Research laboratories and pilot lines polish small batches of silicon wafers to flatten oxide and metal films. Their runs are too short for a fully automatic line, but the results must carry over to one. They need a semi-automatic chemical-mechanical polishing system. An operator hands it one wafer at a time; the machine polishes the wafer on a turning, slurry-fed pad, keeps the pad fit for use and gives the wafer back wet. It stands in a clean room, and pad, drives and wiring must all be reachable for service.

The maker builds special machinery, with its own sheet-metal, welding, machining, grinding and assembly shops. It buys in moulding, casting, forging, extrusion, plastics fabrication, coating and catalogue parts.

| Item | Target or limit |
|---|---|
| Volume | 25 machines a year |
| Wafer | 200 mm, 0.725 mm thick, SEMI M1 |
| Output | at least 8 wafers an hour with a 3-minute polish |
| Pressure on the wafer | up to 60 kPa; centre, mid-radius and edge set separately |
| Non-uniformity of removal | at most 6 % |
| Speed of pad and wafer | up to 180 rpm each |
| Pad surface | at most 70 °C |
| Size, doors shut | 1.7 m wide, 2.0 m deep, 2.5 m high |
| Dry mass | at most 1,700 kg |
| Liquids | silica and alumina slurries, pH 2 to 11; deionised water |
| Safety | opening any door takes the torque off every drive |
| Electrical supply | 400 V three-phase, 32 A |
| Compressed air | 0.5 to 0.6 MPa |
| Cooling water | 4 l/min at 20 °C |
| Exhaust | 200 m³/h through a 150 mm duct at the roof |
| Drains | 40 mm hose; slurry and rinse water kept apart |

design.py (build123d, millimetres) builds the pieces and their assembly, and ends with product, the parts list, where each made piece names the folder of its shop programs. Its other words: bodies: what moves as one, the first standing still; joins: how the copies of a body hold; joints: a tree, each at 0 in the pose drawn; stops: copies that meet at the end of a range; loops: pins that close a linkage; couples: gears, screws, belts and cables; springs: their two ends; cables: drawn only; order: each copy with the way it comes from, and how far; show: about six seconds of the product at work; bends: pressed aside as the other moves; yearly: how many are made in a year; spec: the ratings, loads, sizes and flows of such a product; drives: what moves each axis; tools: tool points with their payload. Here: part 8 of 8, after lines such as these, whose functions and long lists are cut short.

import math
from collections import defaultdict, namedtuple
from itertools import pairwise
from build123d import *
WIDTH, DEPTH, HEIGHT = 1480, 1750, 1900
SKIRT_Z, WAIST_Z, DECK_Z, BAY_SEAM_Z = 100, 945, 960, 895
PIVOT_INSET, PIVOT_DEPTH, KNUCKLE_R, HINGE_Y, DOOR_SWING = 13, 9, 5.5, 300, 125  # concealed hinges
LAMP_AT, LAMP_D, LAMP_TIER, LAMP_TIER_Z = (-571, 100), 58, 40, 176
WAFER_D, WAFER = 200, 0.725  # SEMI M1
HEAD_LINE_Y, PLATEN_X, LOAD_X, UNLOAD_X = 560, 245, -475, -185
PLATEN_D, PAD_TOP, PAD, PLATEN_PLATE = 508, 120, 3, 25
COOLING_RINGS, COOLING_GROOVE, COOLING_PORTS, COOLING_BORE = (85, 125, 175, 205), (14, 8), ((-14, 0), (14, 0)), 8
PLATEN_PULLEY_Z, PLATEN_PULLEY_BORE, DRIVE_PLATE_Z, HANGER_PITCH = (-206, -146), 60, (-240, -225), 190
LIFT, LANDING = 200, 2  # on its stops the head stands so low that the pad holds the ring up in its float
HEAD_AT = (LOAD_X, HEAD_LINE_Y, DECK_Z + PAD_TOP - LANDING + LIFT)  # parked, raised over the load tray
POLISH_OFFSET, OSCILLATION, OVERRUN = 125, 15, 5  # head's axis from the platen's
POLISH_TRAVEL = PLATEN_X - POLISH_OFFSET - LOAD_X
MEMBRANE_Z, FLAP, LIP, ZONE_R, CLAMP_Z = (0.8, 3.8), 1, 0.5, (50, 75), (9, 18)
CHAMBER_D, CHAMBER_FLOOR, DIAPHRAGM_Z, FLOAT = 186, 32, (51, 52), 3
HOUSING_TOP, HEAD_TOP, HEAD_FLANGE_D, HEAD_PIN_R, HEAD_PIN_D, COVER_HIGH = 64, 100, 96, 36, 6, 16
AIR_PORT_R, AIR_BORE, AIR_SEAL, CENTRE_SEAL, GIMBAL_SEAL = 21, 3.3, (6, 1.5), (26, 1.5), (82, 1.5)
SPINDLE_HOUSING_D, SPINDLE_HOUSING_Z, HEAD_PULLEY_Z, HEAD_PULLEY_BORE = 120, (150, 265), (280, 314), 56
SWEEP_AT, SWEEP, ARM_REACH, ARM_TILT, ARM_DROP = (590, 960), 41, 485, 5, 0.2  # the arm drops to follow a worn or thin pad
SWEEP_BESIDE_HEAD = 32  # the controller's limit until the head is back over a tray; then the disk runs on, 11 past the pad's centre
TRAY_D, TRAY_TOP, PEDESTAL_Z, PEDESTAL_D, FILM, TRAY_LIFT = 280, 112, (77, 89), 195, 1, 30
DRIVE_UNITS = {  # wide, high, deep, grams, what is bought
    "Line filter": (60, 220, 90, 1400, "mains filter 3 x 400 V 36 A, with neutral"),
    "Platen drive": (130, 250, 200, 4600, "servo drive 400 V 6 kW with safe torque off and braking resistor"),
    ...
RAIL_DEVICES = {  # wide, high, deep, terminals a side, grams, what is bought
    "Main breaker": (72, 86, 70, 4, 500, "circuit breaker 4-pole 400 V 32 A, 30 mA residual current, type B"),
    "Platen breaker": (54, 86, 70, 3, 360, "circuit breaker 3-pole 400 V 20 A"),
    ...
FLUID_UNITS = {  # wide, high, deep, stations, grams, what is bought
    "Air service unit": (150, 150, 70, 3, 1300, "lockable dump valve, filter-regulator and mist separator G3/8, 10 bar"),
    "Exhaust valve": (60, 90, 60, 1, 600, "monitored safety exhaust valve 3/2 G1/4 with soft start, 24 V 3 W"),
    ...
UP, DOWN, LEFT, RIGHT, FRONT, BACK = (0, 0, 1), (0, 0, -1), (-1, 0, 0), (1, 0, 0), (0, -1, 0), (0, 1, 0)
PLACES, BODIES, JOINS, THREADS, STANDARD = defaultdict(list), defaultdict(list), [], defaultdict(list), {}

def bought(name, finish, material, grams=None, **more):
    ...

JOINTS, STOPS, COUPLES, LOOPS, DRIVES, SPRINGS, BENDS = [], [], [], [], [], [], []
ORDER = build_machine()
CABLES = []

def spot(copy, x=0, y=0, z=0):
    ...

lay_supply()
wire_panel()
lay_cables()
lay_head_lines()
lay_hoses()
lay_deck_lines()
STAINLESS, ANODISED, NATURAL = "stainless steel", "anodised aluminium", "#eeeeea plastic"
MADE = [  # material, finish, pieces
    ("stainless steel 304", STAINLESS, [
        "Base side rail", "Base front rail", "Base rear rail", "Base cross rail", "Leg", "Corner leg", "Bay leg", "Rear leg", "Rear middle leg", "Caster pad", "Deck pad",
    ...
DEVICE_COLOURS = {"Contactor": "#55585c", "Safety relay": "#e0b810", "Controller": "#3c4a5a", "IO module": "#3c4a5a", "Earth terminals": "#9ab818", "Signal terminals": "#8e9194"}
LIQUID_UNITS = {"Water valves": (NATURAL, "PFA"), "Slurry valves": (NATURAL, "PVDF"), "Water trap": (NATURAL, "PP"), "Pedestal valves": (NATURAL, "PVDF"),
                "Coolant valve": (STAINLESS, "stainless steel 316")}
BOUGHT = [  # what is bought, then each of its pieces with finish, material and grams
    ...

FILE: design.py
    *[(what, (name, "#3c3f44 plastic", "PC-ABS V0", grams)) for name, (*_, grams, what) in DRIVE_UNITS.items()],
    *[(what, (name, DEVICE_COLOURS.get(name, "#c8cacc") + " plastic", "PA6-GF30 V0", grams)) for name, (*_, grams, what) in RAIL_DEVICES.items()],
    *[(what, (name, *LIQUID_UNITS.get(name, (ANODISED, "aluminium 6061-T6")), grams)) for name, (*_, grams, what) in FLUID_UNITS.items()],
]
PIECES = {name: {"folder": name.lower().replace(" ", "_"), "material": material, "finish": finish} for material, finish, names in MADE for name in names}
PIECES.update({name: bought(what, *look) for what, *parts in BOUGHT for name, *look in parts}, **STANDARD)
for name, threads in THREADS.items():
    if "bought" in PIECES[name] or name in ("Basin floor", "Lift stop"):
        PIECES[name]["threads"] = threads
PIECES["Wafer"]["prop"] = True

POLISH_FORCE = 3400  # newtons, of wafer and ring at 68.6 kPa; the ring chamber then stands at 156 kPa
# At that force a friction of 0.3 to 0.5 asks 128 to 213 N m of the platen, and 251 at the outer end of the oscillation with the conditioner down.
# A head that turns against the platen is good for a third of that force.
RUN = {"platen": 720, "head spindle": 690, "conditioner disk": 600}
DRESS = {"platen": 1080, "conditioner disk": 900}
LANDED, RAISED = {"head lift": -LIFT, "ring float": LANDING}, {"head lift": 0, "ring float": 0}
product = {
    "name": "Semi-automatic CMP polishing system, 200 mm",
    "yearly": 25,
    "pieces": PIECES,
    "bodies": dict(BODIES),
    "joins": JOINS,
    "joints": JOINTS,
    "stops": STOPS,
    "loops": LOOPS,
    "couples": COUPLES,
    "springs": SPRINGS,
    "bends": BENDS,
    "drives": DRIVES,
    "tools": [
        {"on": "Membrane-1", "at": HEAD_AT, "payload_kg": 0.06},
        {"on": "Polishing pad-1", "at": [PLATEN_X - POLISH_OFFSET, HEAD_LINE_Y, DECK_Z + PAD_TOP], "payload_kg": round(POLISH_FORCE / 9.81)},  # a force
        {"on": "Diamond disk-1", "at": [SWEEP_AT[0], SWEEP_AT[1] - ARM_REACH, DECK_Z + PAD_TOP], "payload_kg": 0},
        *[{"on": f"Pedestal-{k}", "at": [x, HEAD_LINE_Y, DECK_Z + PEDESTAL_Z[1]], "payload_kg": 0.06} for k, x in ((1, LOAD_X), (2, UNLOAD_X))]],
    # Supplies: 400 V 32 A three-phase from the rear inlet, by isolator, main breaker, filter, two contactors in series and branch breakers;
    #   230 V against neutral: head on L1, traverse and sweep on L2, power supply (2.3 A) on L3, so that with the platen the phases carry 19.3, 18.6 and 16.8 A;
    #   24 V 20 A from the power supply, by the circuit protector in six channels; water 0.2 MPa; air 0.6 MPa, limited to 90 kPa for the zones and 180 for the ring;
    #   slurry, 50 to 500 ml/min, from the user's metering pumps, which the recipe sets over RS485.
    # Motors, each on one hybrid cable with its encoder: platen 400 V 14.5 A, head 230 V 4.8 A, traverse 230 V 2.6 A, sweep 230 V 1.5 A,
    #   disk 24 V 3 A by the signal terminals, from the drive of the same name. The head's cable runs in the conduit with four chamber tubes and three for lift and rod lock.
    # 24 V from the signal terminals: console (screen, buttons, emergency stop), rear stop button, tower lamp, chamber light, two fans, water and vacuum valves,
    #   load cell, pressure, flow, slip and leak sensors, reed and limit switches and two chains of door interlocks; the IO modules read and switch them.
    # Earth: from the inlet to the earth terminals, and from there to filter, servo drives, power supply and the stud on the frame;
    #   a strap to each door, to the isolator's cover and to the inlet's panel.
    # Both stop buttons and the interlocks open the safety relay, which takes off all five drives' torque, drops the contactors and cuts the safe terminals:
    #   the disk drive loses its supply, the slurry valves shut, the exhaust valve vents every cylinder and the head's supply, and both rod locks set;
    #   the regulators go dead, the head's four pressure valves shut and its four vent valves fall open. The wafer's vacuum stays on behind their non-return outlets.
    # Before a door is opened the controller brakes the drives and opens the safety relay; 20 s later the relay's delayed output lets the six door locks go.
    #   The relay closes again only with all six locked. The rear doors' two magnets are never set.
    "cables": CABLES,
    "order": ORDER,
    "show": [
        {"move": {"front left door": 100, "front right door": DOOR_SWING, "right fore door": DOOR_SWING, "right aft door": 100, "conditioner lift": ARM_TILT}, "seconds": 1},
        {"move": {"head traverse": POLISH_TRAVEL - OSCILLATION, "conditioner sweep": SWEEP_BESIDE_HEAD}, "seconds": 1},
        {"move": {**LANDED, "conditioner lift": 0}, "seconds": 0.6},
        {"move": {**RUN, "head traverse": POLISH_TRAVEL + OSCILLATION, "conditioner sweep": 18}, "seconds": 2, "steady": True},
        {"move": RAISED, "seconds": 0.5},
        {"move": {"head traverse": UNLOAD_X - LOAD_X}, "seconds": 0.6},
        {"move": {**LANDED, **DRESS, "conditioner sweep": SWEEP}, "seconds": 1.2, "steady": True},
        {"move": {"unload tray": TRAY_LIFT, "load tray": TRAY_LIFT, "conditioner lift": ARM_TILT}, "seconds": 0.4},
        {"move": {"conditioner sweep": 0}, "seconds": 0.5},
        {"move": {"conditioner lift": 0}, "seconds": 0.3}],
    "spec": {
        "size": [WIDTH, DEPTH, HEIGHT + LAMP_TIER_Z + 3 * LAMP_TIER],  # cabinet and lamp, without buttons, isolator and ports
        "grams": 1400000,
        "mates": [["Membrane-1", "wafer pocket 200", spot("Membrane-1", z=MEMBRANE_Z[0]), DOWN],
                  ["Pedestal film-1", "wafer chuck 200"], ["Pedestal film-2", "wafer chuck 200"], ["Wafer-1", "wafer 200"]],
        "wetted": ["Basin floor-1", "Splash ring-1", "Polishing pad-1", "Retaining ring-1", "Membrane-1", "Pedestal-1", "Pedestal-2", "Slurry arm-1", "Rinse cup-1"],
        "meets": ["silica and alumina slurry, pH 2 to 11", "deionised water"],
        "loads": [  # on the pad, and back into the bridge
            {"on": "Platen top-1", "newtons": POLISH_FORCE, "way": DOWN, "at": [PLATEN_X - POLISH_OFFSET, HEAD_LINE_Y, DECK_Z + PAD_TOP - PAD]},
            {"on": "Spindle-1", "newtons": POLISH_FORCE, "way": UP, "at": spot("Spindle-1", z=HEAD_TOP)}],
        "flows": [  # coolant through the platen; air down the spindle to the centre zone
            {"of": "water", "bar": 1.5, "bore": COOLING_BORE, **{end: spot("Platen shaft-1", *at, PLATEN_PULLEY_Z[0] + 5) for end, at in zip(("in", "out"), COOLING_PORTS)}},
            {"of": "air", "bar": 0.7, "bore": AIR_BORE, "in": spot("Spindle-1", z=HEAD_PULLEY_Z[1] - 5), "out": spot("Gimbal-1", z=CHAMBER_FLOOR + 2)}],
        "wafer": WAFER_D, "rpm": 200, "bar": 6, "range_c": [15, 60], "volts": 400, "watts": 8000},
}
